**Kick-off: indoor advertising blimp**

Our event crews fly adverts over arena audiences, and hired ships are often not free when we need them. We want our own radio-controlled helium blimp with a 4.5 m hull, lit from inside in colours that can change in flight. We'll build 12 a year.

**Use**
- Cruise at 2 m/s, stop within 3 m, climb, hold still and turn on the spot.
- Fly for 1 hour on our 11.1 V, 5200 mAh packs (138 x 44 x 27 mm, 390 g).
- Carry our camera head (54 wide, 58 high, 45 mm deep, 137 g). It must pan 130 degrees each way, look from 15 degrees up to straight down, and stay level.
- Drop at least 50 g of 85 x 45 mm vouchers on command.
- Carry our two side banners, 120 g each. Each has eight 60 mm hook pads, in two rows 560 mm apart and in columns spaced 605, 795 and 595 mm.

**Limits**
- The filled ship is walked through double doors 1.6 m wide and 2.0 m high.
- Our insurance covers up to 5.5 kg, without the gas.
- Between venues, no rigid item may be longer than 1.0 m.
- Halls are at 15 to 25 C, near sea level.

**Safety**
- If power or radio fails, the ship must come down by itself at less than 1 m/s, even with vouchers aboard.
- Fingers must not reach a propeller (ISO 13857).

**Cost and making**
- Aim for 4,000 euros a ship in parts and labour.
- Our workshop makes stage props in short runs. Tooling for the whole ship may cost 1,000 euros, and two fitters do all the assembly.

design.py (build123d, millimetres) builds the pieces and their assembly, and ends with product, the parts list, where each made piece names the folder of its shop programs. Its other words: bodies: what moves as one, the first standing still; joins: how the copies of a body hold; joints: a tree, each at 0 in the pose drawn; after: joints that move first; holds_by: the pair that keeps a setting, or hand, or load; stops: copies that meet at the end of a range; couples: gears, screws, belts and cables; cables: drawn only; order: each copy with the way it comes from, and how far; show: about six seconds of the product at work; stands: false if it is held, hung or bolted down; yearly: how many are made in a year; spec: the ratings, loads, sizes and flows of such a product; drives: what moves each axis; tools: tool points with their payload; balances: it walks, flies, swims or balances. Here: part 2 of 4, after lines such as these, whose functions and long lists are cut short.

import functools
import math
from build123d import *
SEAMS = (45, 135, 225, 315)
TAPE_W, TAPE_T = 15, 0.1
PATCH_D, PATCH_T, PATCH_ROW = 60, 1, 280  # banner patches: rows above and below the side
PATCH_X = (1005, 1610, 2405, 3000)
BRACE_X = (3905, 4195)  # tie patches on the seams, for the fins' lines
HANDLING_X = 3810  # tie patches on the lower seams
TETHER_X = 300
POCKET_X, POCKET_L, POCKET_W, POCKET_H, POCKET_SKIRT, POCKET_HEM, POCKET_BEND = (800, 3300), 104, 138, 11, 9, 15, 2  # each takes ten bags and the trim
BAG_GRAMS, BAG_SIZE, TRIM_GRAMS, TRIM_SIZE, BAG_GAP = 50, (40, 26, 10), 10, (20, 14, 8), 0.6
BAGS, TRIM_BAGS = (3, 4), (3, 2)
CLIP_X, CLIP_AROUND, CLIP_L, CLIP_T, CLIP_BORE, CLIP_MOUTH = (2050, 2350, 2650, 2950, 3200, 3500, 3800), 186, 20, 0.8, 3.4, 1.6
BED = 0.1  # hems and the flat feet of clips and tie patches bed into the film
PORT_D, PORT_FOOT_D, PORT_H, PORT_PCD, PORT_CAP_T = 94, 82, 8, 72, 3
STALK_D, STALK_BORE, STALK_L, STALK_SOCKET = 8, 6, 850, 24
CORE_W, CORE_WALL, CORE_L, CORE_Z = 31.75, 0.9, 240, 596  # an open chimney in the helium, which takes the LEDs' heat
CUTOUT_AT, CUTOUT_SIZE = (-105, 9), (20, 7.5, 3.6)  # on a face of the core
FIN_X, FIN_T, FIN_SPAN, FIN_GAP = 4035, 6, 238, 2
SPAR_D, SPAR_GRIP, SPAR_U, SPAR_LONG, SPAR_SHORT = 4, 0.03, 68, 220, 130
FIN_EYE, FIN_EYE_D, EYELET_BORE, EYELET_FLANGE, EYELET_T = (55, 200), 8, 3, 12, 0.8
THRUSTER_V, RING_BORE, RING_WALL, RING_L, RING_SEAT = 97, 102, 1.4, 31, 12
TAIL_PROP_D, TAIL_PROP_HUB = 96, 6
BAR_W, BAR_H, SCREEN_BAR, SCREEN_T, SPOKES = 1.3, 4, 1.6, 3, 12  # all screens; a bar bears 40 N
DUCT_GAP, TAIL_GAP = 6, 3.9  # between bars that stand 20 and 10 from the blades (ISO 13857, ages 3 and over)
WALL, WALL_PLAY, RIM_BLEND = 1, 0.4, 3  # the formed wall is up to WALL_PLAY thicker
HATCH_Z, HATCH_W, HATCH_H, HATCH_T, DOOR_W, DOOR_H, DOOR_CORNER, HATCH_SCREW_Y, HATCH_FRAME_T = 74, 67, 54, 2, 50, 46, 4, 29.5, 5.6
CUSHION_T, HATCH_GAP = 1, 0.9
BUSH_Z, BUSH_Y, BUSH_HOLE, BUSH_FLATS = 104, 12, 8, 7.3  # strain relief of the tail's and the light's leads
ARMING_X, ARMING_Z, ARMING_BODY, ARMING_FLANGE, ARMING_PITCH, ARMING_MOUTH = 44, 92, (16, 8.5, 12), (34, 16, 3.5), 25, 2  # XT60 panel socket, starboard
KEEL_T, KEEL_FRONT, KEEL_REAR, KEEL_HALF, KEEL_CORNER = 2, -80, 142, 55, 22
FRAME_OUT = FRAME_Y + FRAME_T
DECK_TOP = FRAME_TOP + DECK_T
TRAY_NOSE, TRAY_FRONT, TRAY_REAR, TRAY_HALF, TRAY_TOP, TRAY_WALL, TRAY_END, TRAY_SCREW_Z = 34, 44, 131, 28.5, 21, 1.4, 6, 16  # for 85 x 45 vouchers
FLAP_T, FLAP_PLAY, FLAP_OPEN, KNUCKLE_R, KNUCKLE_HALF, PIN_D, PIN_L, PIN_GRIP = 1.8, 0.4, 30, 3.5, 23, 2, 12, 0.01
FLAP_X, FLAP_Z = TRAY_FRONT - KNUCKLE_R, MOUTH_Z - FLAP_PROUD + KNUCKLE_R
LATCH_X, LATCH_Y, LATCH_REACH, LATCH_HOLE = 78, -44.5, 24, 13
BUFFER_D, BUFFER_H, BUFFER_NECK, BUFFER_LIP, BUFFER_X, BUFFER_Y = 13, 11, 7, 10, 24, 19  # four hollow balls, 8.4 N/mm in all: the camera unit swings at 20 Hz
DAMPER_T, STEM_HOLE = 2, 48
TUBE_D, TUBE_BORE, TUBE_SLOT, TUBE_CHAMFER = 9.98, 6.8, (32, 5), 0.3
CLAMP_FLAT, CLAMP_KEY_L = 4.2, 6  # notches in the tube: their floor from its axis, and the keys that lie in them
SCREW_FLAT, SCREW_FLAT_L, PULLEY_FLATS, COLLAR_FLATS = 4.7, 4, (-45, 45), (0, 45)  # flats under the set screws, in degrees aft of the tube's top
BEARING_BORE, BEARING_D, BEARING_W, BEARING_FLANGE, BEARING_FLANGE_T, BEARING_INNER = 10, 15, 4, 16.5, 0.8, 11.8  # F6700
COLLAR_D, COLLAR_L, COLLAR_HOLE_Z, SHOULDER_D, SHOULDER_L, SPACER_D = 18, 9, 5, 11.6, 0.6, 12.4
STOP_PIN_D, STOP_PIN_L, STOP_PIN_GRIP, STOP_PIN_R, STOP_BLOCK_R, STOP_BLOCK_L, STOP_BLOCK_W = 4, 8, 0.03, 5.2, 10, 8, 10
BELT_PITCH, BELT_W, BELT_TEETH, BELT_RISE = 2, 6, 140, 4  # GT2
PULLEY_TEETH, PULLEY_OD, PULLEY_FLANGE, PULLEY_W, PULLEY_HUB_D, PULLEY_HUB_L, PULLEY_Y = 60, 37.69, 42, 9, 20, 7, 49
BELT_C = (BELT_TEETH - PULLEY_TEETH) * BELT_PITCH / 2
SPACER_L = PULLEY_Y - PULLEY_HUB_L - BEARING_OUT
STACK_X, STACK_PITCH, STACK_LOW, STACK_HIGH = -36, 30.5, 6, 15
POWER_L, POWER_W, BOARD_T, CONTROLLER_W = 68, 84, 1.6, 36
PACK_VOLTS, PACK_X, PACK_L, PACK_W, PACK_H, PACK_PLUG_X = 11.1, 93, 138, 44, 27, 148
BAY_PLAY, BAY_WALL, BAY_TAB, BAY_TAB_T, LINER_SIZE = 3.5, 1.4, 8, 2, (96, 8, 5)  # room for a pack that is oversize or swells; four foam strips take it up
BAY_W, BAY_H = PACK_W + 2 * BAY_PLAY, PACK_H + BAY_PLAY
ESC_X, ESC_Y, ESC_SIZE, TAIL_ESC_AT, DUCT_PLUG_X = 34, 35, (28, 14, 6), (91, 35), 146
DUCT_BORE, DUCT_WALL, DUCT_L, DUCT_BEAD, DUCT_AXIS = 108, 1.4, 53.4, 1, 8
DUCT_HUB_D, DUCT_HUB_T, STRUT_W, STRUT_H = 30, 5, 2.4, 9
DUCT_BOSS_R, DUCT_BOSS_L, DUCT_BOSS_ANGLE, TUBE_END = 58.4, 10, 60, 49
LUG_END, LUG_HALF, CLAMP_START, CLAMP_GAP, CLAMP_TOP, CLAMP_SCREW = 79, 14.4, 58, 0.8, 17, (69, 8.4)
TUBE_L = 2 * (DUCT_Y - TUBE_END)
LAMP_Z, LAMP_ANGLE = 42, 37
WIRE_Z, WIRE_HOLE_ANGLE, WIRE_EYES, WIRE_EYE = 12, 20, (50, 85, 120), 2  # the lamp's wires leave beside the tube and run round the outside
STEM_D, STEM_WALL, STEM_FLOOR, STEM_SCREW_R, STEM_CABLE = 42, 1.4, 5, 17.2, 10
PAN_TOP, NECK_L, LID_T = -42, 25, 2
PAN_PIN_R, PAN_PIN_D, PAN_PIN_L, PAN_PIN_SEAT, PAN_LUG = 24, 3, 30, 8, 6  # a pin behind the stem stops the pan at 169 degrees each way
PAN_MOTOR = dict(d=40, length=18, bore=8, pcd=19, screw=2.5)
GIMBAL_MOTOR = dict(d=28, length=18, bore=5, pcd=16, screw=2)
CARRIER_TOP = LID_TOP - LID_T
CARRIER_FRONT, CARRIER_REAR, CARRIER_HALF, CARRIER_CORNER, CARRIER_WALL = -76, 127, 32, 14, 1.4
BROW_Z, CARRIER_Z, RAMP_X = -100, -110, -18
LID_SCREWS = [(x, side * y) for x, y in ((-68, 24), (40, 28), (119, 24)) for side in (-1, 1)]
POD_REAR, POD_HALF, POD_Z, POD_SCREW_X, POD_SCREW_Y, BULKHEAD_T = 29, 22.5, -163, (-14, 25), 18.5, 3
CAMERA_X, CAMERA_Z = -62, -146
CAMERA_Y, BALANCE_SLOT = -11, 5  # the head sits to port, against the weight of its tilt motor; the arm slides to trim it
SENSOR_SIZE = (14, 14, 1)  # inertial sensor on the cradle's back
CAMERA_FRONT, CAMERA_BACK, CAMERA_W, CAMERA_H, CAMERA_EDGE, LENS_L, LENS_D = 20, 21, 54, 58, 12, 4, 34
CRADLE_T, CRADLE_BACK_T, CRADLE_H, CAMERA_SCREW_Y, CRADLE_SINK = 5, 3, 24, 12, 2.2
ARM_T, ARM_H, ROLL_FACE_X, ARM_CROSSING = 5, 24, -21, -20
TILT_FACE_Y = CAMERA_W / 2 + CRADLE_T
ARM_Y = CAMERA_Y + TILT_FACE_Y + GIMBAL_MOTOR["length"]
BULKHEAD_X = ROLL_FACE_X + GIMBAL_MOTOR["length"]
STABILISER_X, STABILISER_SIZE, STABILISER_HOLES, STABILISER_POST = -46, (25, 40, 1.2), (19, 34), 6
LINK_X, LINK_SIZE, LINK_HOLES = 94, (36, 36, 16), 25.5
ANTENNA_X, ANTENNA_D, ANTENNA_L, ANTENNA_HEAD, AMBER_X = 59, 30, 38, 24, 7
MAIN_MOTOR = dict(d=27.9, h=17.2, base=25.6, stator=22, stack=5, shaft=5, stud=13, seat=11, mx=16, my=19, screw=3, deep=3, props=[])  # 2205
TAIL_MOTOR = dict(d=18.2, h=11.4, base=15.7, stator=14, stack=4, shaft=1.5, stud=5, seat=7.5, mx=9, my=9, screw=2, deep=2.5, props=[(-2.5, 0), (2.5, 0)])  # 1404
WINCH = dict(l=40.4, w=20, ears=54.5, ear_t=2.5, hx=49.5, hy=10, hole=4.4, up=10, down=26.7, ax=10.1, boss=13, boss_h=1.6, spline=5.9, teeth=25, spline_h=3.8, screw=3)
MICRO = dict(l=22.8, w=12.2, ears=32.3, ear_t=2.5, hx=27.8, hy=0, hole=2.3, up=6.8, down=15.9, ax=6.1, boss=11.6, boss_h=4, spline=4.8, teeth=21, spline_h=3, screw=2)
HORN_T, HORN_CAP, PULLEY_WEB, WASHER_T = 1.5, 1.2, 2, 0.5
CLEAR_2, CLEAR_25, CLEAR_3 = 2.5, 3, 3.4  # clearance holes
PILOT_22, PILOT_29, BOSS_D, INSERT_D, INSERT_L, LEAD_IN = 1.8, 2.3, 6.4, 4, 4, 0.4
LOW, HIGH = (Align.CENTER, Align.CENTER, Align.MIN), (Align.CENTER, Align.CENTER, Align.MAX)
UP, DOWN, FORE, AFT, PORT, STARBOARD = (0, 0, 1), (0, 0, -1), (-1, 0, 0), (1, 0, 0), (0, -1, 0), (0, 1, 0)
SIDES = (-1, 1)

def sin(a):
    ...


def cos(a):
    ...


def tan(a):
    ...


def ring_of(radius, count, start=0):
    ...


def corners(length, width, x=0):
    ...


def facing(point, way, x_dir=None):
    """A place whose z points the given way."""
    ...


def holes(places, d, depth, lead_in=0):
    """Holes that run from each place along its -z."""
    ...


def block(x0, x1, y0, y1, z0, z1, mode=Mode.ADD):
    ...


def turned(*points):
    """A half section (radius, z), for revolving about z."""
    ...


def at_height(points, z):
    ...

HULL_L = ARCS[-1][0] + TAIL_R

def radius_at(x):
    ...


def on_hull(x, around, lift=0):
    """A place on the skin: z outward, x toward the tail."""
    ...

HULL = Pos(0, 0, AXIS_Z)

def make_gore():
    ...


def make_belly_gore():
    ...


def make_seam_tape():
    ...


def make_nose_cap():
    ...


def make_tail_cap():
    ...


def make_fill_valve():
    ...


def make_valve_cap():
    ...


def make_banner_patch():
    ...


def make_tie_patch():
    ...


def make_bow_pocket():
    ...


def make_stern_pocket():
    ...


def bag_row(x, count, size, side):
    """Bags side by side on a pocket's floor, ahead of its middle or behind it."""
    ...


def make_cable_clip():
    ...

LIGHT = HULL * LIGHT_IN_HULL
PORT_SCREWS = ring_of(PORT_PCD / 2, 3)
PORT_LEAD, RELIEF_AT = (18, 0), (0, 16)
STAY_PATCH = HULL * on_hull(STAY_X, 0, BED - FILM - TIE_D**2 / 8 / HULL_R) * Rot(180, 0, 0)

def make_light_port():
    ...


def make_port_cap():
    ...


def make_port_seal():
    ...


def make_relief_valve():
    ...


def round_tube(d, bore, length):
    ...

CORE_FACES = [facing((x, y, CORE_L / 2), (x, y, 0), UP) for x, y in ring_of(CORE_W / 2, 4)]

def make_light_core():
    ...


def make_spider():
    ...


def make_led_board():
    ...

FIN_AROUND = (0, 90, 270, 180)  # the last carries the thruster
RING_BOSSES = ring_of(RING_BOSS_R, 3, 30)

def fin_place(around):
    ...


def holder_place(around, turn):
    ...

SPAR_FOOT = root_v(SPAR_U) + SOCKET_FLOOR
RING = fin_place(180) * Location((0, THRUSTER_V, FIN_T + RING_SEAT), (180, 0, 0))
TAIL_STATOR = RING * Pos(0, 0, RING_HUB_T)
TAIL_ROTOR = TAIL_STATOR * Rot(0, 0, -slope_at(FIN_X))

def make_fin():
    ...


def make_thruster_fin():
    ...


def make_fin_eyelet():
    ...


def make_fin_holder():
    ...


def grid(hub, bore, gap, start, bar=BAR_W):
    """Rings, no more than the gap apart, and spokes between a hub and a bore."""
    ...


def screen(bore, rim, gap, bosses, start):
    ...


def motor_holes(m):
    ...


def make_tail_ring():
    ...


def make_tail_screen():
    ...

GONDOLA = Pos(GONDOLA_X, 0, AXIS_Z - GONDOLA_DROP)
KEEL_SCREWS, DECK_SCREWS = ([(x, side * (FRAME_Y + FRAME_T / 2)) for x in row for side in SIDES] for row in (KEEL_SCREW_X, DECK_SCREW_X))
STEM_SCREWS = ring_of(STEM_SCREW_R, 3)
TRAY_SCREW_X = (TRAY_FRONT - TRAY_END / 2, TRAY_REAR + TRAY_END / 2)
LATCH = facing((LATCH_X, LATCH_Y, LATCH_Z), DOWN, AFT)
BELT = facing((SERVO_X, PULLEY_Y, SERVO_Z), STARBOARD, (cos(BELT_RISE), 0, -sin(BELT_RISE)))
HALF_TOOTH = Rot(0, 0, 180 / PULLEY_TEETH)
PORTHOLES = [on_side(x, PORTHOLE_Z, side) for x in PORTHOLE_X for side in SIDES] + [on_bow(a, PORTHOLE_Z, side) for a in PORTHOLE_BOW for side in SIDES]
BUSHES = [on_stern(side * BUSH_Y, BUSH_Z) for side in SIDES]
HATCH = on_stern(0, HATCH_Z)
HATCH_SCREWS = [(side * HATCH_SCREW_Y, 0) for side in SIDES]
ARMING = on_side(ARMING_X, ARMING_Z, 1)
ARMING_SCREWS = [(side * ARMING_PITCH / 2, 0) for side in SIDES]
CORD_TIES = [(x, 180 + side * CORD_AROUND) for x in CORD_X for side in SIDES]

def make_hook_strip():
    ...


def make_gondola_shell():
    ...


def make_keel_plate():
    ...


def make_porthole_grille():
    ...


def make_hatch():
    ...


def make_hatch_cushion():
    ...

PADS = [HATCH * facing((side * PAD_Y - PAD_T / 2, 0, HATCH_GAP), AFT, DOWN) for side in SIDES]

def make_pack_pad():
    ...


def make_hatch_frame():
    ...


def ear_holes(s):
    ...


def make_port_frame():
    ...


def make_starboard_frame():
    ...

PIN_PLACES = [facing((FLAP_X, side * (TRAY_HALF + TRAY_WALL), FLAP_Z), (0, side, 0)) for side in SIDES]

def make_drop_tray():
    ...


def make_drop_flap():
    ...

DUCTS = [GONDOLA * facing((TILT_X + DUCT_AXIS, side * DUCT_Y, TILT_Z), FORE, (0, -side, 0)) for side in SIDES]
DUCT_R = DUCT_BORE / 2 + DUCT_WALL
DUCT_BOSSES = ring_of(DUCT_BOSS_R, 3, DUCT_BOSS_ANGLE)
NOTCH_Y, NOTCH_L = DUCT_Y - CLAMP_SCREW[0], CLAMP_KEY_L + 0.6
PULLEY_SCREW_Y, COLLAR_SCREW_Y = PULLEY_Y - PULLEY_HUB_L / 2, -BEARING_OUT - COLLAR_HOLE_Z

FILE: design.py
SCREW_FLATS = [(y, angle) for y, angles in ((PULLEY_SCREW_Y, PULLEY_FLATS), (COLLAR_SCREW_Y, COLLAR_FLATS)) for angle in angles]
CLAMP_SCREWS = [(CLAMP_SCREW[0], side * CLAMP_SCREW[1]) for side in SIDES]
LAMPS = [duct * facing((-DUCT_R * cos(LAMP_ANGLE), side * DUCT_R * sin(LAMP_ANGLE), LAMP_Z), (-cos(LAMP_ANGLE), side * sin(LAMP_ANGLE), 0), UP) for duct, side in zip(DUCTS, SIDES)]


def make_tilt_tube():
    with BuildPart() as tube:
        with BuildSketch(Plane.YZ):
            Circle(TUBE_D / 2)
            Circle(TUBE_BORE / 2, mode=Mode.SUBTRACT)
        extrude(amount=TUBE_L / 2, both=True)
        chamfer(tube.edges().filter_by(GeomType.CIRCLE).filter_by(lambda e: e.radius > TUBE_BORE / 2 + 1), TUBE_CHAMFER)
        for side in SIDES:  # each clamp's key lies in a notch, which holds its duct endways and parallel to the other
            block(side * NOTCH_Y - NOTCH_L / 2, side * NOTCH_Y + NOTCH_L / 2, CLAMP_FLAT, TUBE_D, -TUBE_D, TUBE_D, Mode.SUBTRACT)
        with Locations(*[Rot(angle, 0, 0) * Pos(y, 0, SCREW_FLAT) for y, angle in SCREW_FLATS]):  # they clock the pulley and the stop collar
            Box(SCREW_FLAT_L, TUBE_D, 1, align=LOW, mode=Mode.SUBTRACT)
        with BuildSketch():
            SlotOverall(*TUBE_SLOT)  # the leads come out here
        extrude(amount=TUBE_D, mode=Mode.SUBTRACT)
    return tube.part


def sleeve_section(d, length):
    """A ring whose shoulder, at z = 0, bears on a bearing's inner ring."""
    r = BEARING_BORE / 2
    return [(r + 0.3, 0), (SHOULDER_D / 2, 0), (SHOULDER_D / 2, SHOULDER_L), (d / 2, SHOULDER_L), (d / 2, length), (r, length), (r, 0.3)]


COLLAR_PIN = facing((COLLAR_D / 2, 0, COLLAR_HOLE_Z), AFT)
COLLAR_SCREWS = [Rot(0, 0, 270 - angle) * COLLAR_PIN for angle in COLLAR_FLATS]


def make_stop_collar():
    with BuildPart() as collar:
        revolve(turned(*sleeve_section(COLLAR_D, COLLAR_L)), Axis.Z)
        holes([(0, 0, COLLAR_L)], BEARING_BORE, COLLAR_L, LEAD_IN)
        holes([COLLAR_PIN], STOP_PIN_D - STOP_PIN_GRIP, COLLAR_D / 2)
        holes(COLLAR_SCREWS, 3, COLLAR_D / 2)  # M3
    return collar.part


def make_pulley_spacer():
    with BuildPart() as spacer:
        revolve(turned(*sleeve_section(SPACER_D, SPACER_L)), Axis.Z)
    return spacer.part


def make_duct():
    r, bead = DUCT_BORE / 2, DUCT_R + DUCT_BEAD
    with BuildPart() as duct:
        revolve(turned((r, 0), (bead, 0), (bead, 2), (DUCT_R, 3.5), (DUCT_R, DUCT_L - 3.5), (bead, DUCT_L - 2), (bead, DUCT_L), (r, DUCT_L)), Axis.Z)
        extrude(grid(DUCT_HUB_D, DUCT_BORE, DUCT_GAP, 15), BAR_H)
        Cylinder(DUCT_HUB_D / 2, DUCT_HUB_T, align=LOW)
        with BuildSketch():
            with PolarLocations(r / 2, 3, 90, 270):
                Rectangle(r + 1, STRUT_W)
            with Locations(*[(r / 2, side * 6) for side in SIDES]):  # the leads lie between these two
                Rectangle(r + 1, STRUT_W)
            Circle(DUCT_HUB_D / 2 - 0.4, mode=Mode.SUBTRACT)
        extrude(amount=STRUT_H)
        block(TUBE_END - 2, r + 0.5, -7.2, 7.2, 0, DUCT_AXIS + 7)  # the tube's socket
        with BuildPart():  # the lug between its two gussets
            with BuildSketch(Plane.XZ):
                Polygon((r - 3, 0), (LUG_END, 0), (LUG_END, DUCT_AXIS), (r - 3, 36), align=None)
            extrude(amount=LUG_HALF, both=True)
            block(0, LUG_END, 2 - LUG_HALF, LUG_HALF - 2, DUCT_AXIS - CLAMP_GAP / 2, DUCT_L, Mode.SUBTRACT)
            Cylinder(r + 0.2, DUCT_L, align=LOW, mode=Mode.SUBTRACT)
        holes([facing((LUG_END, 0, DUCT_AXIS), AFT)], BEARING_BORE, LUG_END - CLAMP_START)
        holes([facing((CLAMP_START, 0, DUCT_AXIS), AFT)], BEARING_BORE + 0.4, CLAMP_START - TUBE_END)
        holes([facing((TUBE_END, 0, DUCT_AXIS), AFT)], TUBE_BORE, 3)
        holes(at_height(CLAMP_SCREWS, DUCT_AXIS), PILOT_29, DUCT_AXIS)
        with Locations(*at_height(DUCT_BOSSES, DUCT_L - DUCT_BOSS_L)):
            Cylinder(BOSS_D / 2 + 0.2, DUCT_BOSS_L, align=LOW)
        for angle in range(DUCT_BOSS_ANGLE, 360, 120):  # slopes under the bosses
            with BuildSketch(Plane.XZ.rotated((0, 0, angle))):
                Polygon((r + 0.5, DUCT_L - DUCT_BOSS_L), (r + 0.5, DUCT_L - DUCT_BOSS_L - 9), (DUCT_BOSS_R + BOSS_D / 2, DUCT_L - DUCT_BOSS_L), align=None)
            extrude(amount=BOSS_D / 2 - 0.4, both=True)
        holes(at_height(DUCT_BOSSES, DUCT_L), PILOT_29, DUCT_BOSS_L - 1, LEAD_IN)
        holes(at_height(motor_holes(MAIN_MOTOR), DUCT_HUB_T), CLEAR_3, DUCT_HUB_T)
        holes([(0, 0, DUCT_HUB_T)], 7, DUCT_HUB_T)
        for side in SIDES:  # a hole and three eyes for the lamp's wires, on either hand
            holes([Rot(0, 0, side * WIRE_HOLE_ANGLE) * facing((DUCT_R + 1, 0, WIRE_Z), AFT)], 3, 4)
            for angle in WIRE_EYES:
                with BuildSketch(Plane.XZ.rotated((0, 0, side * angle))), Locations((DUCT_R, WIRE_Z)):
                    eye, ring = WIRE_EYE, WIRE_EYE + DUCT_WALL
                    Polygon((-0.5, -ring - 2.5), (ring, -2), (ring, 2), (-0.5, ring + 2.5), align=None)
                    Polygon((0, -eye - 1), (eye, -1), (eye, 1), (0, eye + 1), align=None, mode=Mode.SUBTRACT)
                extrude(amount=1.5, both=True)
    return duct.part


def make_tube_clamp():
    with BuildPart() as clamp:  # in the duct's coordinates
        block(CLAMP_START, LUG_END, 2.4 - LUG_HALF, LUG_HALF - 2.4, DUCT_AXIS + CLAMP_GAP / 2, CLAMP_TOP)
        fillet(clamp.edges().filter_by(Axis.Z), 2)
        holes([facing((LUG_END, 0, DUCT_AXIS), AFT)], TUBE_D, LUG_END - CLAMP_START)
        block(CLAMP_SCREW[0] - CLAMP_KEY_L / 2, CLAMP_SCREW[0] + CLAMP_KEY_L / 2, -TUBE_D / 2, TUBE_D / 2, DUCT_AXIS + CLAMP_FLAT, CLAMP_TOP)  # key
        holes(at_height(CLAMP_SCREWS, CLAMP_TOP), CLEAR_3, CLAMP_TOP)
    return clamp.part


def make_duct_screen():
    return screen(DUCT_BORE, 2 * (DUCT_R + DUCT_BEAD), DUCT_GAP, DUCT_BOSSES, DUCT_BOSS_ANGLE)


# ================================================================ camera unit
CARRIER_FLOOR = CARRIER_Z + CARRIER_WALL
POD_SCREWS = [(x, side * POD_SCREW_Y) for x in POD_SCREW_X for side in SIDES]
STABILISER_SCREWS = corners(*STABILISER_HOLES, STABILISER_X)
STABILISER_Z = BROW_Z + CARRIER_WALL + STABILISER_POST
LINK_SCREWS = corners(LINK_HOLES, LINK_HOLES, LINK_X)
PAN = facing((0, 0, PAN_TOP), DOWN)
ROLL = facing((BULKHEAD_X, 0, CAMERA_Z), FORE)
PITCH = facing((CAMERA_X, ARM_Y, CAMERA_Z), PORT)
CAMERA = Pos(CAMERA_X, CAMERA_Y, CAMERA_Z)
SENSOR = CAMERA * facing((CAMERA_BACK + CRADLE_BACK_T, 0, 0), AFT)
PAN_PIN = facing((0, PAN_PIN_R, 0), DOWN)  # in the stem
POD_CABLE = (16, 0)


def motor_screws(m):
    return ring_of(m["pcd"] / 2, 4, 45)


def stem_cup(length):
    """A cup whose floor, at z = 0, is screwed to the pan motor."""
    with BuildPart() as cup:
        Cylinder(STEM_D / 2, length, align=LOW)
        chamfer(cup.edges().group_by(Axis.Z)[0], 0.6)
        holes([(0, 0, length)], STEM_D - 2 * STEM_WALL, length - STEM_FLOOR)
        with Locations(*at_height(STEM_SCREWS, STEM_FLOOR)):
            Cylinder(BOSS_D / 2, length - STEM_FLOOR, align=LOW)
        holes(at_height(STEM_SCREWS, length), PILOT_29, 10, LEAD_IN)
        holes(at_height(motor_screws(PAN_MOTOR), STEM_FLOOR), CLEAR_25, STEM_FLOOR)
        holes([(0, 0, STEM_FLOOR)], STEM_CABLE, STEM_FLOOR)
    return cup.part


def make_stem():
    with BuildPart() as stem:
        add(stem_cup(BUFFER_H - PAN_TOP))
        with BuildSketch():  # boss for the pan stop
            SlotCenterPoint((0, PAN_PIN_R - 2), (0, PAN_PIN_R), PAN_PIN_D + 5)
            Circle(STEM_D / 2 - STEM_WALL, mode=Mode.SUBTRACT)
        extrude(amount=PAN_PIN_SEAT)
        holes([PAN_PIN], PAN_PIN_D - STOP_PIN_GRIP, PAN_PIN_SEAT, 0.3)
    return stem.part


def make_neck():
    with BuildPart() as neck:
        add(stem_cup(NECK_L))
        block(-PAN_LUG / 2, PAN_LUG / 2, STEM_D / 2 - STEM_WALL, PAN_PIN_R + PAN_PIN_D / 2, 0, PAN_LUG)  # meets the stem's pin
    return neck.part


def carrier_plan(inset):
    with BuildSketch() as outline:
        with Locations(((CARRIER_FRONT + CARRIER_REAR) / 2, 0)):
            RectangleRounded(CARRIER_REAR - CARRIER_FRONT - 2 * inset, 2 * (CARRIER_HALF - inset), CARRIER_CORNER - inset)
    return outline.sketch


def carrier_body(inset):
    """Shallow over the camera, deep behind it, with a chamfered stern."""
    skew, step = inset * tan(22.5), BROW_Z - CARRIER_Z
    with BuildPart() as body:
        with BuildSketch(Plane.XZ):
            Polygon((CARRIER_FRONT, BROW_Z + inset), (RAMP_X - step + skew, BROW_Z + inset), (RAMP_X + skew, CARRIER_Z + inset), (CARRIER_REAR - 8 - skew, CARRIER_Z + inset),
                    (CARRIER_REAR - skew, CARRIER_Z + 8 + inset), (CARRIER_REAR, CARRIER_TOP), (CARRIER_FRONT, CARRIER_TOP), align=None)
        extrude(amount=CARRIER_HALF + 1, both=True)
        extrude(carrier_plan(inset), CARRIER_Z, mode=Mode.INTERSECT)
    return body.part


def make_carrier():
    with BuildPart() as carrier:
        add(carrier_body(0))
        add(carrier_body(CARRIER_WALL), mode=Mode.SUBTRACT)
        with Locations(*at_height(LID_SCREWS, CARRIER_TOP)):
            posts = Cylinder(BOSS_D / 2, CARRIER_TOP - CARRIER_Z, align=HIGH, mode=Mode.PRIVATE)
        add(posts & carrier_body(CARRIER_WALL / 2))
        with Locations(*at_height(STABILISER_SCREWS, STABILISER_Z)):
            Cylinder(2.5, STABILISER_POST + 0.5, align=HIGH)
        holes(at_height(LID_SCREWS, CARRIER_TOP), PILOT_29, 9.5, LEAD_IN)
        holes(at_height(STABILISER_SCREWS, STABILISER_Z), PILOT_22, STABILISER_POST + 0.2)
        holes(at_height(POD_SCREWS, CARRIER_FLOOR), CLEAR_3, CARRIER_WALL)
        holes(at_height(LINK_SCREWS, CARRIER_FLOOR), CLEAR_2, CARRIER_WALL)
        holes([(*POD_CABLE, CARRIER_FLOOR)], 18, CARRIER_WALL)
        holes([(ANTENNA_X, 0, CARRIER_FLOOR)], 6.7, CARRIER_WALL)
        with BuildSketch(Plane.XZ):  # vents beside the video link
            with Locations((LINK_X, CARRIER_Z + 11)), GridLocations(7, 0, 5, 1):
                SlotOverall(10, 2.4, rotation=90)
        extrude(amount=CARRIER_HALF, both=True, mode=Mode.SUBTRACT)
    return carrier.part


def make_carrier_lid():
    with BuildPart() as lid:
        with BuildSketch():
            add(carrier_plan(0))
            Circle(12.5, mode=Mode.SUBTRACT)
            with Locations(*LID_SCREWS, *STEM_SCREWS):
                Circle(CLEAR_3 / 2, mode=Mode.SUBTRACT)
        extrude(amount=LID_T)
    return lid.part


def make_pod():
    with BuildPart() as pod:
        with BuildSketch(Plane.XY.offset(POD_Z)):
            with Locations(((RAMP_X + POD_REAR) / 2, 0)):
                RectangleRounded(POD_REAR - RAMP_X, 2 * POD_HALF, 4)
        extrude(amount=CARRIER_Z - POD_Z)
        chamfer(pod.edges().group_by(Axis.Z)[0], 1)
        for x0, x1 in ((RAMP_X + CARRIER_WALL, BULKHEAD_X), (BULKHEAD_X + BULKHEAD_T, POD_REAR - CARRIER_WALL)):
            block(x0, x1, CARRIER_WALL - POD_HALF, POD_HALF - CARRIER_WALL, POD_Z + CARRIER_WALL, CARRIER_Z, Mode.SUBTRACT)
        with Locations(*at_height(POD_SCREWS, CARRIER_Z)):
            Box(BOSS_D - 0.6, BOSS_D - 0.6, CARRIER_Z - POD_Z - 1, align=HIGH)
        holes(at_height(POD_SCREWS, CARRIER_Z), PILOT_29, 10, LEAD_IN)
        holes([facing((RAMP_X, 0, CAMERA_Z), FORE)], GIMBAL_MOTOR["d"] + 2, 2)
        holes([facing((POD_REAR, 0, CAMERA_Z), AFT)], 22, 2)  # for the driver, and for air
        holes([ROLL * Pos(*p) for p in motor_screws(GIMBAL_MOTOR)], CLEAR_2, BULKHEAD_T)
        holes([ROLL], 8, BULKHEAD_T)
        holes([(AMBER_X, 0, POD_Z + CARRIER_WALL)], 5.3, CARRIER_WALL)
    return pod.part


def make_roll_arm():
    with BuildPart() as arm:  # origin on the roll axis, at the motor's face
        reach, bend, heel = CAMERA_X - ROLL_FACE_X, 12, -(ARM_H + BALANCE_SLOT) / 2
        with BuildSketch() as shape:
            Polygon((0, heel), (0, ARM_Y + ARM_T), (reach - ARM_H / 2, ARM_Y + ARM_T), (reach - ARM_H / 2, ARM_Y), (-ARM_T, ARM_Y), (-ARM_T, heel), align=None)
            fillet(shape.vertices().filter_by(lambda v: abs(v.X) < 0.1 and v.Y > ARM_Y), bend)
            fillet(shape.vertices().filter_by(lambda v: abs(v.X + ARM_T) < 0.1 and abs(v.Y - ARM_Y) < 0.1), bend - ARM_T)
        extrude(amount=ARM_H / 2, both=True)
        chamfer(arm.edges().filter_by(Axis.X).group_by(Axis.Y)[0] + arm.edges().filter_by(Axis.Y).group_by(Axis.X)[0], 5)
        with BuildSketch(Plane.YZ):  # the arm slides on the roll motor, for balance
            SlotCenterToCenter(BALANCE_SLOT, GIMBAL_MOTOR["bore"] + 1)
            with Locations(*motor_screws(GIMBAL_MOTOR)):
                SlotCenterToCenter(BALANCE_SLOT, CLEAR_2)
        extrude(amount=-ARM_T, mode=Mode.SUBTRACT)
        face = facing((reach, ARM_Y + ARM_T, 0), STARBOARD)
        holes([face * Pos(*p) for p in motor_screws(GIMBAL_MOTOR)], CLEAR_2, ARM_T)
        holes([face], 8, ARM_T, 1)
        holes([facing((ARM_CROSSING, ARM_Y + ARM_T, 0), STARBOARD)], 6, ARM_T, 1)  # the loom crosses to the inside
    return arm.part


CRADLE_FACE = facing((0, CAMERA_W / 2, 0), PORT)
CAMERA_SCREWS = [(CAMERA_BACK, side * CAMERA_SCREW_Y, 0) for side in SIDES]


def make_cradle():
    with BuildPart() as cradle:  # origin on the tilt axis, in the middle of the camera
        with BuildSketch() as shape:
            back = CAMERA_BACK + CRADLE_BACK_T
            Polygon((back, -CAMERA_SCREW_Y - 7), (back, TILT_FACE_Y), (-CRADLE_H / 2, TILT_FACE_Y), (-CRADLE_H / 2, CAMERA_W / 2), (CAMERA_BACK, CAMERA_W / 2), (CAMERA_BACK, -CAMERA_SCREW_Y - 7), align=None)
            fillet(shape.vertices().group_by(Axis.X)[-1].sort_by(Axis.Y)[-1], 4)
        extrude(amount=CRADLE_H / 2, both=True)
        chamfer(cradle.edges().filter_by(Axis.X).group_by(Axis.Y)[0] + cradle.edges().filter_by(Axis.Y).group_by(Axis.X)[0], 4)
        screws = [CRADLE_FACE * Pos(*p) for p in motor_screws(GIMBAL_MOTOR)]
        holes(screws, CLEAR_2, CRADLE_T)
        holes(screws, 4.5, CRADLE_SINK)
        holes([CRADLE_FACE], 8, CRADLE_T, 0.5)
        with BuildSketch(Plane.YZ), Locations((CAMERA_W / 2, 0)):  # groove for the sensor's lead
            RegularPolygon(CRADLE_SINK, 4)
        extrude(amount=back, mode=Mode.SUBTRACT)
        holes([facing((x + CRADLE_BACK_T, y, z), AFT) for x, y, z in CAMERA_SCREWS], CLEAR_25, CRADLE_BACK_T)
    return cradle.part


# ================================================================ bought parts
def shank(d, length, point=0):
    tip = [(0.1 * d, -length), (d / 2, point - length)] if point else [(0.38 * d, -length), (d / 2, 0.12 * d - length)]
    return [(0, -length), *tip, (d / 2, 0)]


def hex_socket(z, across, depth):
    extrude(Face(Wire.make_polygon(at_height(ring_of(across / 2 / cos(30), 6), z))), depth, dir=DOWN, mode=Mode.SUBTRACT)


def cap_screw(d, length):
    head, key = {2: (3.8, 1.5), 2.5: (4.5, 2), 3: (5.5, 2.5)}[d]
    with BuildPart() as screw:
        revolve(turned(*shank(d, length), (head / 2, 0), (head / 2, 0.9 * d), (head / 2 - 0.1 * d, d), (0, d)), Axis.Z)
        hex_socket(d, key, 0.55 * d)
    return screw.part


def button_screw(length):
    with BuildPart() as screw:
        revolve(turned(*shank(3, length), (2.85, 0), (2.85, 0.25), (2.3, 1), (1.3, 1.65), (0, 1.65)), Axis.Z)
        hex_socket(1.65, 2, 1.1)
    return screw.part


def pan_screw(d, length, tapping=True):
    head, high = {2: (4, 1.6), 2.2: (4.2, 1.8), 2.9: (5.5, 2.4)}[d]
    with BuildPart() as screw:
        revolve(turned(*shank(d, length, 0.8 * d * tapping), (head / 2, 0), (head / 2, 0.55 * high), (0.32 * head, high), (0, high)), Axis.Z)
        with Locations((0, 0, high)):
            for angle in (0, 90):
                Box(0.5 * head, 0.12 * head, 0.55 * high, rotation=(0, 0, angle), align=HIGH, mode=Mode.SUBTRACT)
    return screw.part


def make_set_screw():
    with BuildPart() as screw:
        revolve(turned(*shank(3, 4), (0, 0)), Axis.Z)
        hex_socket(0, 1.5, 1.5)
    return screw.part


def make_thumb_screw():
    with BuildPart() as screw:
        revolve(turned(*shank(3, 8), (6, 0), (6, 2.2), (5.7, 2.5), (0, 2.5)), Axis.Z)
        with PolarLocations(6.1, 18):
            Cylinder(0.5, 2.5, align=LOW, mode=Mode.SUBTRACT)
    return screw.part


def nut(d, across, high, collar=0):
    with BuildPart() as body:
        with BuildSketch():
            RegularPolygon(across / 2, 6, major_radius=False)
        extrude(amount=high)
        if collar:
            Cylinder(across * 0.46, high + collar, align=LOW)
        Cylinder(d / 2, high + collar, align=LOW, mode=Mode.SUBTRACT)
    return body.part


def standoff(length):
    with BuildPart() as post:
        with BuildSketch():
            RegularPolygon(5.5 / 2, 6, major_radius=False)
        extrude(amount=length)
        Cylinder(1.5, 6, align=HIGH)
        holes([(0, 0, length)], 3, 5.2)
    return post.part


def dowel(d, length):
    with BuildPart() as pin:
        Cylinder(d / 2, length, align=LOW)
        chamfer(pin.edges().filter_by(GeomType.CIRCLE), d / 10)
    return pin.part


def make_grooved_pin():
    with BuildPart() as pin:  # the grooves' raised edges bite into the tray
        add(dowel(PIN_D, PIN_L))
        with PolarLocations(PIN_D / 2, 3):
            Box(0.3, 0.3, PIN_L / 2, rotation=(0, 0, 45), align=LOW, mode=Mode.SUBTRACT)
    return pin.part


def make_insert():
    with BuildPart() as insert:
        Cylinder(INSERT_D / 2, INSERT_L, align=HIGH)
        Cylinder(1.5, INSERT_L, align=HIGH, mode=Mode.SUBTRACT)
    return insert.part


def make_bearing_outer_ring():
    with BuildPart() as ring:  # the flange's seat lies on z = 0
        inside, foot = BEARING_INNER / 2 + 0.1, BEARING_FLANGE_T - BEARING_W
        revolve(turned((inside, foot), (BEARING_D / 2, foot), (BEARING_D / 2, 0), (BEARING_FLANGE / 2, 0), (BEARING_FLANGE / 2, BEARING_FLANGE_T), (inside, BEARING_FLANGE_T)), Axis.Z)
    return ring.part


def make_buffer_rubber():
    with BuildPart() as rubber:  # as the camera unit's weight squeezes it; a groove at each end buttons into a plate
        neck, lip, half = BUFFER_NECK / 2, BUFFER_LIP / 2, BUFFER_H / 2
        end = [(lip, half - 1.2), (lip, half), (neck, half), (neck, half + DAMPER_T), (lip, half + DAMPER_T), (neck - 0.5, half + DAMPER_T + 2), (2, half + DAMPER_T + 2)]
        revolve(turned(*[(r, half - z) for r, z in end[::-1]], *[(r, half + z) for r, z in end]), Axis.Z)
        with Locations((0, 0, half)):
            Sphere(BUFFER_D / 2)
            Sphere(BUFFER_D / 2 - 1.5, mode=Mode.SUBTRACT)
            Cylinder(2, 2 * BUFFER_H, mode=Mode.SUBTRACT)
    return rubber.part


def make_cable_bush():
    with BuildPart() as bush:  # two halves that grip the sleeved lead, and snap into the wall
        r = BUSH_HOLE / 2
        revolve(turned((0, -7.2), (r - 0.9, -7.2), (r + 0.5, -1.7), (r - 0.1, -1.7), (r - 0.1, 0), (0, 0)), Axis.Z)
        Box(2 * BUSH_HOLE, BUSH_FLATS - 0.2, 20, mode=Mode.INTERSECT)
        with BuildSketch():
            Circle(5.5)
            Rectangle(11, BUSH_FLATS + 2.4, mode=Mode.INTERSECT)
        extrude(amount=4.8)
        fillet(bush.faces().sort_by(Axis.Z)[-1].edges(), 0.8)
        holes([(0, 0, 4.8)], 3.8, 12)
        Box(2 * BUSH_HOLE, 0.3, 7.2, align=HIGH, mode=Mode.SUBTRACT)
    return bush.part


def motor_base(m):
    with BuildPart() as base:
        with BuildSketch():
            Circle(m["base"] / 2)
            with PolarLocations(m["base"] / 2, 4, 45):
                Circle(m["base"] * 0.17, mode=Mode.SUBTRACT)
        extrude(amount=m["deep"])
        Cylinder(m["stator"] * 0.2, m["h"] - 3, align=LOW)  # bearing tube
        holes(at_height(motor_holes(m), m["deep"]), m["screw"], m["deep"])
        holes([(0, 0, m["h"])], m["stator"] * 0.2 + 0.2, m["h"])
    return base.part


def motor_windings(m):
    with BuildPart() as stator:
        with Locations((0, 0, (m["deep"] + m["h"] - 2.6) / 2)):
            Cylinder(m["stator"] / 2, m["stack"])
            Cylinder(m["stator"] / 2 - 1, m["h"] - 3.4 - m["deep"])
            Cylinder(m["stator"] * 0.2, m["h"], mode=Mode.SUBTRACT)
            with PolarLocations(m["stator"] * 0.42, 12):
                Box(m["stator"] * 0.3, m["stator"] * 0.04, m["h"], mode=Mode.SUBTRACT)
    return stator.part


def motor_bell(m):
    h, r, gap, axle = m["h"], m["d"] / 2, m["stator"] / 2 + 0.25, m["stator"] * 0.1
    with BuildPart() as bell:
        revolve(turned((0, 0.5), (axle, 0.5), (axle, h - 2.5), (gap, h - 2.5), (gap, m["deep"] + 0.5), (r, m["deep"] + 0.5), (r, h - 1.6), (r - 0.6, h - 1),
                       (m["seat"] / 2, h - 1), (m["seat"] / 2, h), (m["shaft"] / 2, h), (m["shaft"] / 2, h + m["stud"]), (0, h + m["stud"])), Axis.Z)
        with BuildSketch(Plane.XY.offset(h - 2.5)):
            with PolarLocations((m["seat"] + m["stator"]) / 4 + 0.3, 6, 30):
                RectangleRounded((m["stator"] - m["seat"]) / 2 - 0.6, m["stator"] * 0.22, m["stator"] * 0.04)
        extrude(amount=1.5, mode=Mode.SUBTRACT)
        if m["props"]:
            holes(at_height(m["props"], h), 2, 2.5)
    return bell.part


def propeller(d, pitch, blades, hand, hub_d, hub_h, m):
    stations = [(0.06, 0.06), (0.24, 0.10), (0.48, 0.125), (0.72, 0.11), (0.92, 0.075), (0.995, 0.03)]  # radius and chord, in parts of the whole
    with BuildPart() as blade:
        for part, chord in stations:
            with BuildSketch(Plane.YZ.offset(part * d / 2)):
                with Locations((0, hub_h / 2)):
                    Ellipse(chord * d / 2, 0.9 - 0.5 * part, rotation=-min(math.degrees(math.atan(pitch / (math.pi * part * d))), 32))
        loft()
    with BuildPart() as prop:
        Cylinder(hub_d / 2, hub_h, align=LOW)
        with PolarLocations(0, blades):
            add(blade.part)
        holes([(0, 0, hub_h)], m["shaft"] + 0.05, hub_h)
        if m["props"]:
            holes(at_height(m["props"], hub_h), 2.1, hub_h)
        if hand > 0:
            mirror(about=Plane.XZ, mode=Mode.REPLACE)
    return prop.part


def servo_case(s):
    mid = s["ax"] - s["l"] / 2
    with BuildPart() as case:
        with BuildSketch(Plane.XY.offset(-s["down"])):
            with Locations((mid, 0)):
                RectangleRounded(s["l"], s["w"], s["w"] * 0.05)
        extrude(amount=s["up"] + s["down"])
        with BuildSketch():
            with Locations((mid, 0)):
                RectangleRounded(s["ears"], s["w"], s["w"] * 0.08)
            with Locations(*ear_holes(s)):
                Circle(s["hole"] / 2, mode=Mode.SUBTRACT)
        extrude(amount=s["ear_t"])
        with Locations((0, 0, s["up"])):
            Cylinder(s["boss"] / 2, s["boss_h"], align=LOW)
        holes([(0, 0, s["up"] + s["boss_h"])], s["spline"] + 0.2, 2)
    return case.part


def spline_section(s, z, grow=0):
    """The servo's toothed output."""
    points = [((s["spline"] / 2 + grow - 0.25 * (k % 2)) * cos(180 * k / s["teeth"]), (s["spline"] / 2 + grow - 0.25 * (k % 2)) * sin(180 * k / s["teeth"]), z) for k in range(2 * s["teeth"])]
    return Face(Wire.make_polygon(points))


def servo_output(s):
    top = s["up"] + s["boss_h"]
    with BuildPart() as output:
        with Locations((0, 0, top + 0.3)):
            Cylinder(s["spline"] / 2, 2.3, align=HIGH)
        extrude(spline_section(s, top + 0.3), s["spline_h"] - 0.3, dir=UP)
        holes([(0, 0, top + s["spline_h"])], s["screw"], s["spline_h"] + 1)
    return output.part

def make_latch_arm():
    low = MICRO["up"] + MICRO["boss_h"] + 0.5
    top = low - 0.5 + MICRO["spline_h"] + HORN_CAP
    with BuildPart() as horn:
        with Locations((0, 0, low)):
            Cylinder(MICRO["spline"] / 2 + 1.2, top - low, align=LOW)
        with BuildSketch(Plane.XY.offset(top - HORN_T)):
            Polygon((3, 0), (-3, 0), (-2, 2 - LATCH_REACH), (2, 2 - LATCH_REACH), align=None)
            with Locations((0, 2 - LATCH_REACH)):
                Circle(2)
        extrude(amount=HORN_T)
        extrude(spline_section(MICRO, low, 0.02), MICRO["spline_h"] - 0.5, dir=UP, mode=Mode.SUBTRACT)
        holes([(0, 0, top)], 2.2, HORN_CAP)
    return horn.part


def pulley_wheel():
    with BuildSketch() as groove:
        Polygon((0.3, 0.65), (-0.75, 0.56), (-0.75, -0.56), (0.3, -0.65), align=None)
    with BuildPart() as wheel:
        with BuildSketch(Plane.XY.offset(1)):
            Circle(PULLEY_OD / 2)
            with PolarLocations(PULLEY_OD / 2, PULLEY_TEETH):
                add(groove.sketch, mode=Mode.SUBTRACT)
        extrude(amount=PULLEY_W - 2)
        with Locations((0, 0, 0), (0, 0, PULLEY_W - 1)):
            Cylinder(PULLEY_FLANGE / 2, 1, align=LOW)
    return wheel.part


SET_SCREW_WAYS = [(cos(a), sin(a), 0) for a in [270 + angle - BELT_RISE - 180 / PULLEY_TEETH for angle in PULLEY_FLATS]]
SPLINE_DEPTH = FRAME_OUT + WINCH["up"] + WINCH["boss_h"] + WINCH["spline_h"] - PULLEY_Y


def make_tube_pulley():
    with BuildPart() as pulley:
        add(pulley_wheel())
        Cylinder(PULLEY_HUB_D / 2, PULLEY_HUB_L, align=HIGH)
        holes([(0, 0, PULLEY_W), facing((0, 0, -PULLEY_HUB_L), DOWN)], BEARING_BORE, PULLEY_W, LEAD_IN)
        holes([facing((x * PULLEY_HUB_D / 2, y * PULLEY_HUB_D / 2, -PULLEY_HUB_L / 2), (x, y, 0), UP) for x, y, _ in SET_SCREW_WAYS], 3, PULLEY_HUB_D / 2)
    return pulley.part


def make_servo_pulley():
    with BuildPart() as pulley:
        add(pulley_wheel())
        extrude(spline_section(WINCH, 0, 0.02), SPLINE_DEPTH, dir=UP, mode=Mode.SUBTRACT)
        holes([(0, 0, PULLEY_W)], 3.2, PULLEY_W)
        holes([(0, 0, PULLEY_W)], 28, PULLEY_W - SPLINE_DEPTH - PULLEY_WEB)
    return pulley.part


def belt_point(s, h):
    """The point s along the pitch line, clockwise from the top of the servo's pulley, and h outside it."""
    r = PULLEY_TEETH * BELT_PITCH / (2 * math.pi)
    lap, s = divmod(s, BELT_C + math.pi * r)
    x, y = (s, r + h) if s < BELT_C else (BELT_C + (r + h) * math.sin((s - BELT_C) / r), (r + h) * math.cos((s - BELT_C) / r))
    return (BELT_C - x, -y, 0) if lap else (x, y, 0)


def make_belt():
    tooth = [(-0.62, -0.254), (-0.45, -0.725), (-0.2, -0.96), (0.2, -0.96), (0.45, -0.725), (0.62, -0.254)]
    with BuildPart() as belt:
        with BuildSketch():
            with Locations((BELT_C / 2, 0)):
                SlotCenterToCenter(BELT_C, PULLEY_TEETH * BELT_PITCH / math.pi + 2 * 0.376)
            add(Face(Wire.make_polygon([belt_point((k + 0.5) * BELT_PITCH + u, h) for k in range(BELT_TEETH) for u, h in tooth][::-1])), mode=Mode.SUBTRACT)
        extrude(amount=BELT_W / 2, both=True)
    return belt.part


def gimbal_stator(m):
    with BuildPart() as stator:  # base with its encoder, and the wound core
        r, bore = m["d"] / 2, m["bore"] / 2 + 1.1
        revolve(turned((bore, 0), (r - 0.4, 0), (r, 0.4), (r, 6), (r - 3, 6), (r - 3, m["length"] - 4), (bore, m["length"] - 4)), Axis.Z)
        holes([facing(p, DOWN) for p in at_height(motor_screws(m), 0)], m["screw"], 4)
    return stator.part


def gimbal_rotor(m):
    with BuildPart() as rotor:  # bell with its magnets, and the hollow shaft
        r, bore, top = m["d"] / 2, m["bore"] / 2, m["length"]
        revolve(turned((bore, 0.5), (bore + 1, 0.5), (bore + 1, top - 3.8), (r - 2.7, top - 3.8), (r - 2.7, 6.3), (r, 6.3), (r, top - 0.6), (r - 0.6, top), (bore, top)), Axis.Z)
        holes(at_height(motor_screws(m), top), m["screw"], 3.8)
    return rotor.part


def make_camera():
    with BuildPart() as camera:
        block(-CAMERA_FRONT, CAMERA_BACK, -CAMERA_W / 2, CAMERA_W / 2, -CAMERA_H / 2, CAMERA_H / 2)
        fillet(camera.edges().filter_by(Axis.Y), CAMERA_EDGE)
        fillet(camera.faces().sort_by(Axis.Y)[0].edges(), 3)
        with BuildSketch(Plane.YZ.offset(5 - CAMERA_FRONT)):
            RectangleRounded(40, 46, 10)
        extrude(amount=-LENS_L - 5)
        holes([facing((-CAMERA_FRONT - LENS_L, 0, 0), FORE)], LENS_D, 2)
        holes([facing(p, AFT) for p in CAMERA_SCREWS], 2.5, 5)
    return camera.part


def make_camera_window():
    with BuildPart() as window:
        with Locations(facing((2 - CAMERA_FRONT - LENS_L, 0, 0), FORE)):
            Cylinder(LENS_D / 2, 1, align=LOW)
    return window.part


def module(size, edge=1.5):
    """A shrink-wrapped or cased unit."""
    with BuildPart() as unit:
        Box(*size, align=LOW)
        fillet(unit.edges().filter_by(Axis.X), edge)
    return unit.part


def stocked_board(size, screws, d, chip):
    with BuildPart() as board:
        with BuildSketch():
            RectangleRounded(*size[:2], 2)
            with Locations(*screws):
                Circle(d / 2, mode=Mode.SUBTRACT)
        extrude(amount=size[2])
        Box(chip, chip, size[2] + 1.4, align=LOW)
        with Locations(*[(side * (size[0] / 2 - 2.5), 0, 0) for side in SIDES]):
            Box(4.5, 14, size[2] + 3.2, align=LOW)  # keyed sockets
    return board.part


def make_camera_sensor():
    with BuildPart() as sensor:
        Box(*SENSOR_SIZE, align=LOW)
        Box(4, 4, SENSOR_SIZE[2] + 1, align=LOW)
    return sensor.part


def make_video_link():
    with BuildPart() as link:
        with BuildSketch():
            RectangleRounded(*LINK_SIZE[:2], 3)
        extrude(amount=LINK_SIZE[2])
        with Locations((0, 0, LINK_SIZE[2])), GridLocations(4, 0, 8, 1):
            Box(2, LINK_SIZE[1], 3, align=HIGH, mode=Mode.SUBTRACT)
        holes([(0, 0, LINK_SIZE[2])], 22, 3)  # its fan
        holes([facing(p, DOWN) for p in at_height(corners(LINK_HOLES, LINK_HOLES), 0)], 2, 5)
    return link.part


def make_antenna():
    with BuildPart() as antenna:  # z down from the carrier's floor
        revolve(turned((0, -7), (3.175, -7), (3.175, 0), (5, 0), (5, 6), (4, 6), (4, ANTENNA_L - ANTENNA_HEAD), (0, ANTENNA_L - ANTENNA_HEAD)), Axis.Z)
        with Locations((0, 0, ANTENNA_L)):
            Cylinder(ANTENNA_D / 2, ANTENNA_HEAD, align=HIGH)
        fillet(antenna.edges().filter_by(GeomType.CIRCLE).filter_by(lambda e: e.radius > 10), 7)
    return antenna.part


def make_led():
    with BuildPart() as led:
        Cylinder(2.9, 1, align=LOW)
        Cylinder(2.5, 8.6, align=LOW)
        fillet(led.edges().group_by(Axis.Z)[-1], 2.45)
        with GridLocations(2.5, 0, 2, 1):
            Box(0.5, 0.5, 4, align=HIGH)
    return led.part


def make_lamp():
    with BuildPart() as lamp:
        Cylinder(8, 2, align=LOW)
        Cylinder(6, 8, align=LOW)
        fillet(lamp.edges().group_by(Axis.Z)[-1], 5.5)
    return lamp.part


def plug_pair(size):
    """A keyed plug in its socket."""
    with BuildPart() as pair:
        Box(*size, align=LOW)
        chamfer(pair.edges().filter_by(Axis.X).group_by(Axis.Z)[-1].sort_by(Axis.Y)[0], size[2] / 3)
        with Locations((0, 0, size[2])):
            Box(0.6, size[1], 0.8, mode=Mode.SUBTRACT)
    return pair.part


def plug_nose():
    with BuildSketch(Plane.XY.offset(ARMING_MOUTH)) as nose:
        RectangleRounded(*XT60_NOSE[:2], 1)
    return nose.sketch


def make_arming_socket():
    with BuildPart() as body:  # the flange, with two brass nuts moulded in, lies behind the wall
        with BuildSketch(Plane.XY.offset(-WALL)):
            RectangleRounded(*ARMING_FLANGE[:2], 4)
            with Locations(*ARMING_SCREWS):
                Circle(3 / 2, mode=Mode.SUBTRACT)
        extrude(amount=-ARMING_FLANGE[2])
        with BuildSketch(Plane.XY.offset(ARMING_MOUTH)):
            RectangleRounded(*ARMING_BODY[:2], 2)
        extrude(amount=-ARMING_MOUTH - ARMING_BODY[2])
        extrude(plug_nose(), dir=DOWN, amount=XT60_NOSE[2], mode=Mode.SUBTRACT)
        with Locations((0, 0, -ARMING_BODY[2])), GridLocations(XT60_PITCH, 0, 2, 1):
            Cylinder(2.2, 4, align=HIGH)  # solder cups
    return body.part


def make_arming_plug():
    with BuildPart() as plug:  # bridges the socket's two poles
        with Locations((0, 0, ARMING_MOUTH)):
            Box(*PLUG_XT60[1:], 18, align=LOW)
        fillet(plug.edges().filter_by(Axis.Y).group_by(Axis.Z)[-1], 6)
        extrude(plug_nose(), dir=DOWN, amount=XT60_NOSE[2])
        holes([facing((0, PLUG_XT60[2] / 2, ARMING_MOUTH + 13), STARBOARD)], 4, PLUG_XT60[2])
    return plug.part


PLUG_XT60, PLUG_XH, PLUG_MR30, PLUG_DUCT, XT60_NOSE, XT60_PITCH = (24, 15.5, 8), (18, 12, 7), (22, 12, 6), (26, 10.5, 9), (13.5, 6, 7.5), 7.2
TAIL_PLUG = fin_place(180) * Location((-36, 22, FIN_T))
LIGHT_PLUG = LIGHT * Location((-22, 0, -PORT_H - PORT_CAP_T), (180, 0, 0))
PACK_PLUG = Pos(PACK_PLUG_X, 0, DECK_TOP + BAY_H + BAY_WALL)
CUTOUT = LIGHT * Pos(0, 0, CORE_Z) * CORE_FACES[0] * Pos(*CUTOUT_AT)
POWER_Z = DECK_TOP + STACK_LOW
CONTROLLER_Z = POWER_Z + BOARD_T + STACK_HIGH

if __name__ == "__main__":
    G = GONDOLA
    FLIP = Rot(180, 0, 0)
    gore, tape, patch, tie, clip = make_gore(), make_seam_tape(), make_banner_patch(), make_tie_patch(), make_cable_clip()
    bag, trim_bag, liner, duct_plug = module(BAG_SIZE, 3), module(TRIM_SIZE, 2), module(LINER_SIZE, 0.3), plug_pair(PLUG_DUCT)
    plain_fin, holder, spider, led_board, duct, clamp, duct_screen = make_fin(), make_fin_holder(), make_spider(), make_led_board(), make_duct(), make_tube_clamp(), make_duct_screen()
    long_spar, short_spar = round_tube(SPAR_D, 3, SPAR_LONG), round_tube(SPAR_D, 3, SPAR_SHORT)
    tap, tap_long, tap_small = pan_screw(2.9, 9.5), pan_screw(2.9, 13), pan_screw(2.2, 6.5)
    m2x4, m2x5, m2x6, m2x8, m25x6, m25x8 = pan_screw(2, 4, False), cap_screw(2, 5), cap_screw(2, 6), cap_screw(2, 8), cap_screw(2.5, 6), cap_screw(2.5, 8)
    m3x5, m3x6, m3x8, m3x14, clamp_screw = button_screw(5), button_screw(6), button_screw(8), button_screw(14), pan_screw(2.9, 16)
    set_screw, thumb_screw, insert, washer, hinge_pin = make_set_screw(), make_thumb_screw(), make_insert(), round_tube(7, 3.2, WASHER_T), make_grooved_pin()
    nut3, nut5, eyelet, pad = nut(3, 5.5, 2.4, 1.6), nut(5, 8, 4.7, 1.5), make_fin_eyelet(), make_pack_pad()
    base, windings, bell, lamp = motor_base(MAIN_MOTOR), motor_windings(MAIN_MOTOR), motor_bell(MAIN_MOTOR), make_lamp()
    outer_ring, inner_ring = make_bearing_outer_ring(), round_tube(BEARING_INNER, BEARING_BORE, BEARING_W)
    buffer_rubber, bush, grille, esc = make_buffer_rubber(), make_cable_bush(), make_porthole_grille(), module(ESC_SIZE)
    low_post, high_post, stator, rotor = standoff(STACK_LOW), standoff(STACK_HIGH), gimbal_stator(GIMBAL_MOTOR), gimbal_rotor(GIMBAL_MOTOR)
    motors = [place * Pos(0, 0, DUCT_HUB_T) for place in DUCTS]
    seats = [place * Pos(0, 0, MAIN_MOTOR["h"]) for place in motors]
    tube_pulley = G * BELT * Pos(BELT_C, 0, 0) * HALF_TOOTH
    gimbal_l = GIMBAL_MOTOR["length"]
    assembly = Compound(children=[
        HULL * Rot(225, 0, 0) * make_belly_gore(),  # Belly gore-1
        *[HULL * Rot(a + 45, 0, 0) * gore for a in (90, 270, 0)],  # Gore
        *[HULL * Rot(a, 0, 0) * tape for a in SEAMS],  # Seam tape
        HULL * facing((0, 0, 0), FORE) * make_nose_cap(),  # Nose cap-1
        HULL * facing((HULL_L, 0, 0), AFT) * make_tail_cap(),  # Tail cap-1
        HULL * facing((HULL_L, 0, 0), AFT) * make_fill_valve(),  # Fill valve-1
        HULL * facing((HULL_L, 0, 0), AFT) * make_valve_cap(),  # Valve cap-1
        *[HULL * on_hull(x, a + row * math.degrees(math.asin(PATCH_ROW / radius_at(x)))) * patch for a in (90, 270) for x in PATCH_X for row in SIDES],  # Banner patch
        *[HULL * on_hull(x, a, TAPE_T - BED) * tie for a in SEAMS for x in BRACE_X],  # Tie patch
        *[HULL * on_hull(HANDLING_X, a, TAPE_T - BED) * tie for a in SEAMS[1:3]],  # Tie patch
        *[HULL * on_hull(x, a, -BED) * tie for x, a in [(TETHER_X, 180), *CORD_TIES]],  # Tie patch
        *[STAY_PATCH * tie],  # Tie patch
        HULL * on_hull(POCKET_X[0], 180) * make_bow_pocket(),  # Bow pocket-1
        HULL * on_hull(POCKET_X[1], 180) * make_stern_pocket(),  # Stern pocket-1
        *[place * bag for place in bag_row(POCKET_X[0], BAGS[0], BAG_SIZE, -1)],  # Bow ballast
        *[place * bag for place in bag_row(POCKET_X[1], BAGS[1], BAG_SIZE, -1)],  # Stern ballast
        *[place * trim_bag for x, count in zip(POCKET_X, TRIM_BAGS) for place in bag_row(x, count, TRIM_SIZE, 1)],  # Trim bag
        *[HULL * on_hull(x, CLIP_AROUND, -BED) * clip for x in CLIP_X],  # Cable clip
        G * make_hook_strip(),  # Hook and loop strip-1
        LIGHT * make_light_port(),  # Light port-1
        *[LIGHT * facing(p, DOWN) * insert for p in at_height(PORT_SCREWS, -PORT_H)],  # Port insert
        LIGHT * Pos(0, 0, -PORT_H) * make_port_cap(),  # Port cap-1
        LIGHT * Pos(0, 0, -PORT_H / 2) * make_port_seal(),  # Port seal-1
        LIGHT * Pos(*RELIEF_AT, -PORT_H - PORT_CAP_T) * make_relief_valve(),  # Relief valve-1
        *[LIGHT * facing(p, DOWN) * m3x6 for p in at_height(PORT_SCREWS, -PORT_H - PORT_CAP_T)],  # Port screw
        LIGHT_PLUG * plug_pair(PLUG_XH),  # Light plug-1
        LIGHT * Pos(0, 0, -PORT_H) * round_tube(STALK_D, STALK_BORE, STALK_L),  # Light stalk-1
        LIGHT * Pos(0, 0, CORE_Z) * make_light_core(),  # Light core-1
        *[LIGHT * place * spider for place in (Pos(0, 0, CORE_Z), Pos(0, 0, CORE_Z + CORE_L) * FLIP)],  # Spider
        *[LIGHT * Pos(0, 0, CORE_Z) * face * led_board for face in CORE_FACES],  # LED board
        CUTOUT * module(CUTOUT_SIZE, 1),  # Thermal cut-out-1
        *[fin_place(a) * plain_fin for a in FIN_AROUND[:3]],  # Fin
        fin_place(180) * make_thruster_fin(),  # Thruster fin-1
        *[fin_place(a) * Location((SPAR_U, SPAR_FOOT, FIN_T / 2), (-90, 0, 0)) * long_spar for a in FIN_AROUND],  # Long spar
        *[fin_place(a) * Location((-SPAR_U, SPAR_FOOT, FIN_T / 2), (-90, 0, 0)) * short_spar for a in FIN_AROUND],  # Short spar
        *[fin_place(a) * Pos(*FIN_EYE) * eyelet for a in FIN_AROUND],  # Fin eyelet
        *[holder_place(a, turn) * holder for a in FIN_AROUND for turn in (0, 180)],  # Fin holder
        RING * make_tail_ring(),  # Tail ring-1
        RING * Pos(0, 0, RING_L) * make_tail_screen(),  # Tail screen-1
        *[RING * Pos(*p, RING_L + SCREEN_T) * tap for p in RING_BOSSES],  # Tail screen screw
        TAIL_STATOR * motor_base(TAIL_MOTOR),  # Tail motor base-1
        TAIL_STATOR * motor_windings(TAIL_MOTOR),  # Tail motor windings-1
        TAIL_ROTOR * motor_bell(TAIL_MOTOR),  # Tail motor bell-1
        *[RING * Pos(*p) * FLIP * m2x5 for p in motor_holes(TAIL_MOTOR)],  # Tail motor screw
        TAIL_ROTOR * Pos(0, 0, TAIL_MOTOR["h"]) * propeller(TAIL_PROP_D, 50, 2, 1, 10, TAIL_PROP_HUB, TAIL_MOTOR),  # Tail propeller-1
        *[TAIL_ROTOR * Pos(*p, TAIL_MOTOR["h"] + TAIL_PROP_HUB) * m2x8 for p in TAIL_MOTOR["props"]],  # Tail propeller screw
        TAIL_PLUG * plug_pair(PLUG_MR30),  # Tail plug-1
        G * make_gondola_shell(),  # Gondola shell-1
        G * Pos(0, 0, -KEEL_T) * make_keel_plate(),  # Keel plate-1
        *[G * facing(p, DOWN) * tap for p in at_height(KEEL_SCREWS, -KEEL_T)],  # Keel screw
        *[G * place * Pos(0, 0, WALL_PLAY) * grille for place in PORTHOLES],  # Porthole grille
        G * HATCH * Pos(0, 0, HATCH_GAP) * make_hatch(),  # Hatch-1
        G * HATCH * Pos(0, 0, HATCH_GAP - CUSHION_T) * make_hatch_cushion(),  # Hatch cushion-1
        *[G * place * pad for place in PADS],  # Pack pad
        G * HATCH * Pos(0, 0, -WALL) * make_hatch_frame(),  # Hatch frame-1
        *[G * HATCH * Pos(*p, -WALL) * insert for p in HATCH_SCREWS],  # Hatch insert
        *[G * HATCH * Pos(*p, HATCH_GAP + HATCH_T) * thumb_screw for p in HATCH_SCREWS],  # Thumb screw
        *[G * place * Pos(0, 0, WALL_PLAY) * bush for place in BUSHES],  # Cable bush
        G * ARMING * make_arming_socket(),  # Arming socket-1
        G * ARMING * make_arming_plug(),  # Arming plug-1
        *[G * ARMING * Pos(*p) * m3x5 for p in ARMING_SCREWS],  # Arming socket screw
        G * make_port_frame(),  # Port frame-1
        G * make_starboard_frame(),  # Starboard frame-1
        G * make_drop_tray(),  # Drop tray-1
        *[G * facing((x, side * FRAME_OUT, TRAY_SCREW_Z), (0, side, 0)) * tap_long for side in SIDES for x in TRAY_SCREW_X],  # Tray screw
        G * Pos(FLAP_X, 0, FLAP_Z) * make_drop_flap(),  # Drop flap-1
        *[G * place * FLIP * hinge_pin for place in PIN_PLACES],  # Hinge pin
        G * LATCH * servo_case(MICRO),  # Latch servo-1
        G * LATCH * servo_output(MICRO),  # Latch servo output-1
        G * LATCH * make_latch_arm(),  # Latch arm-1
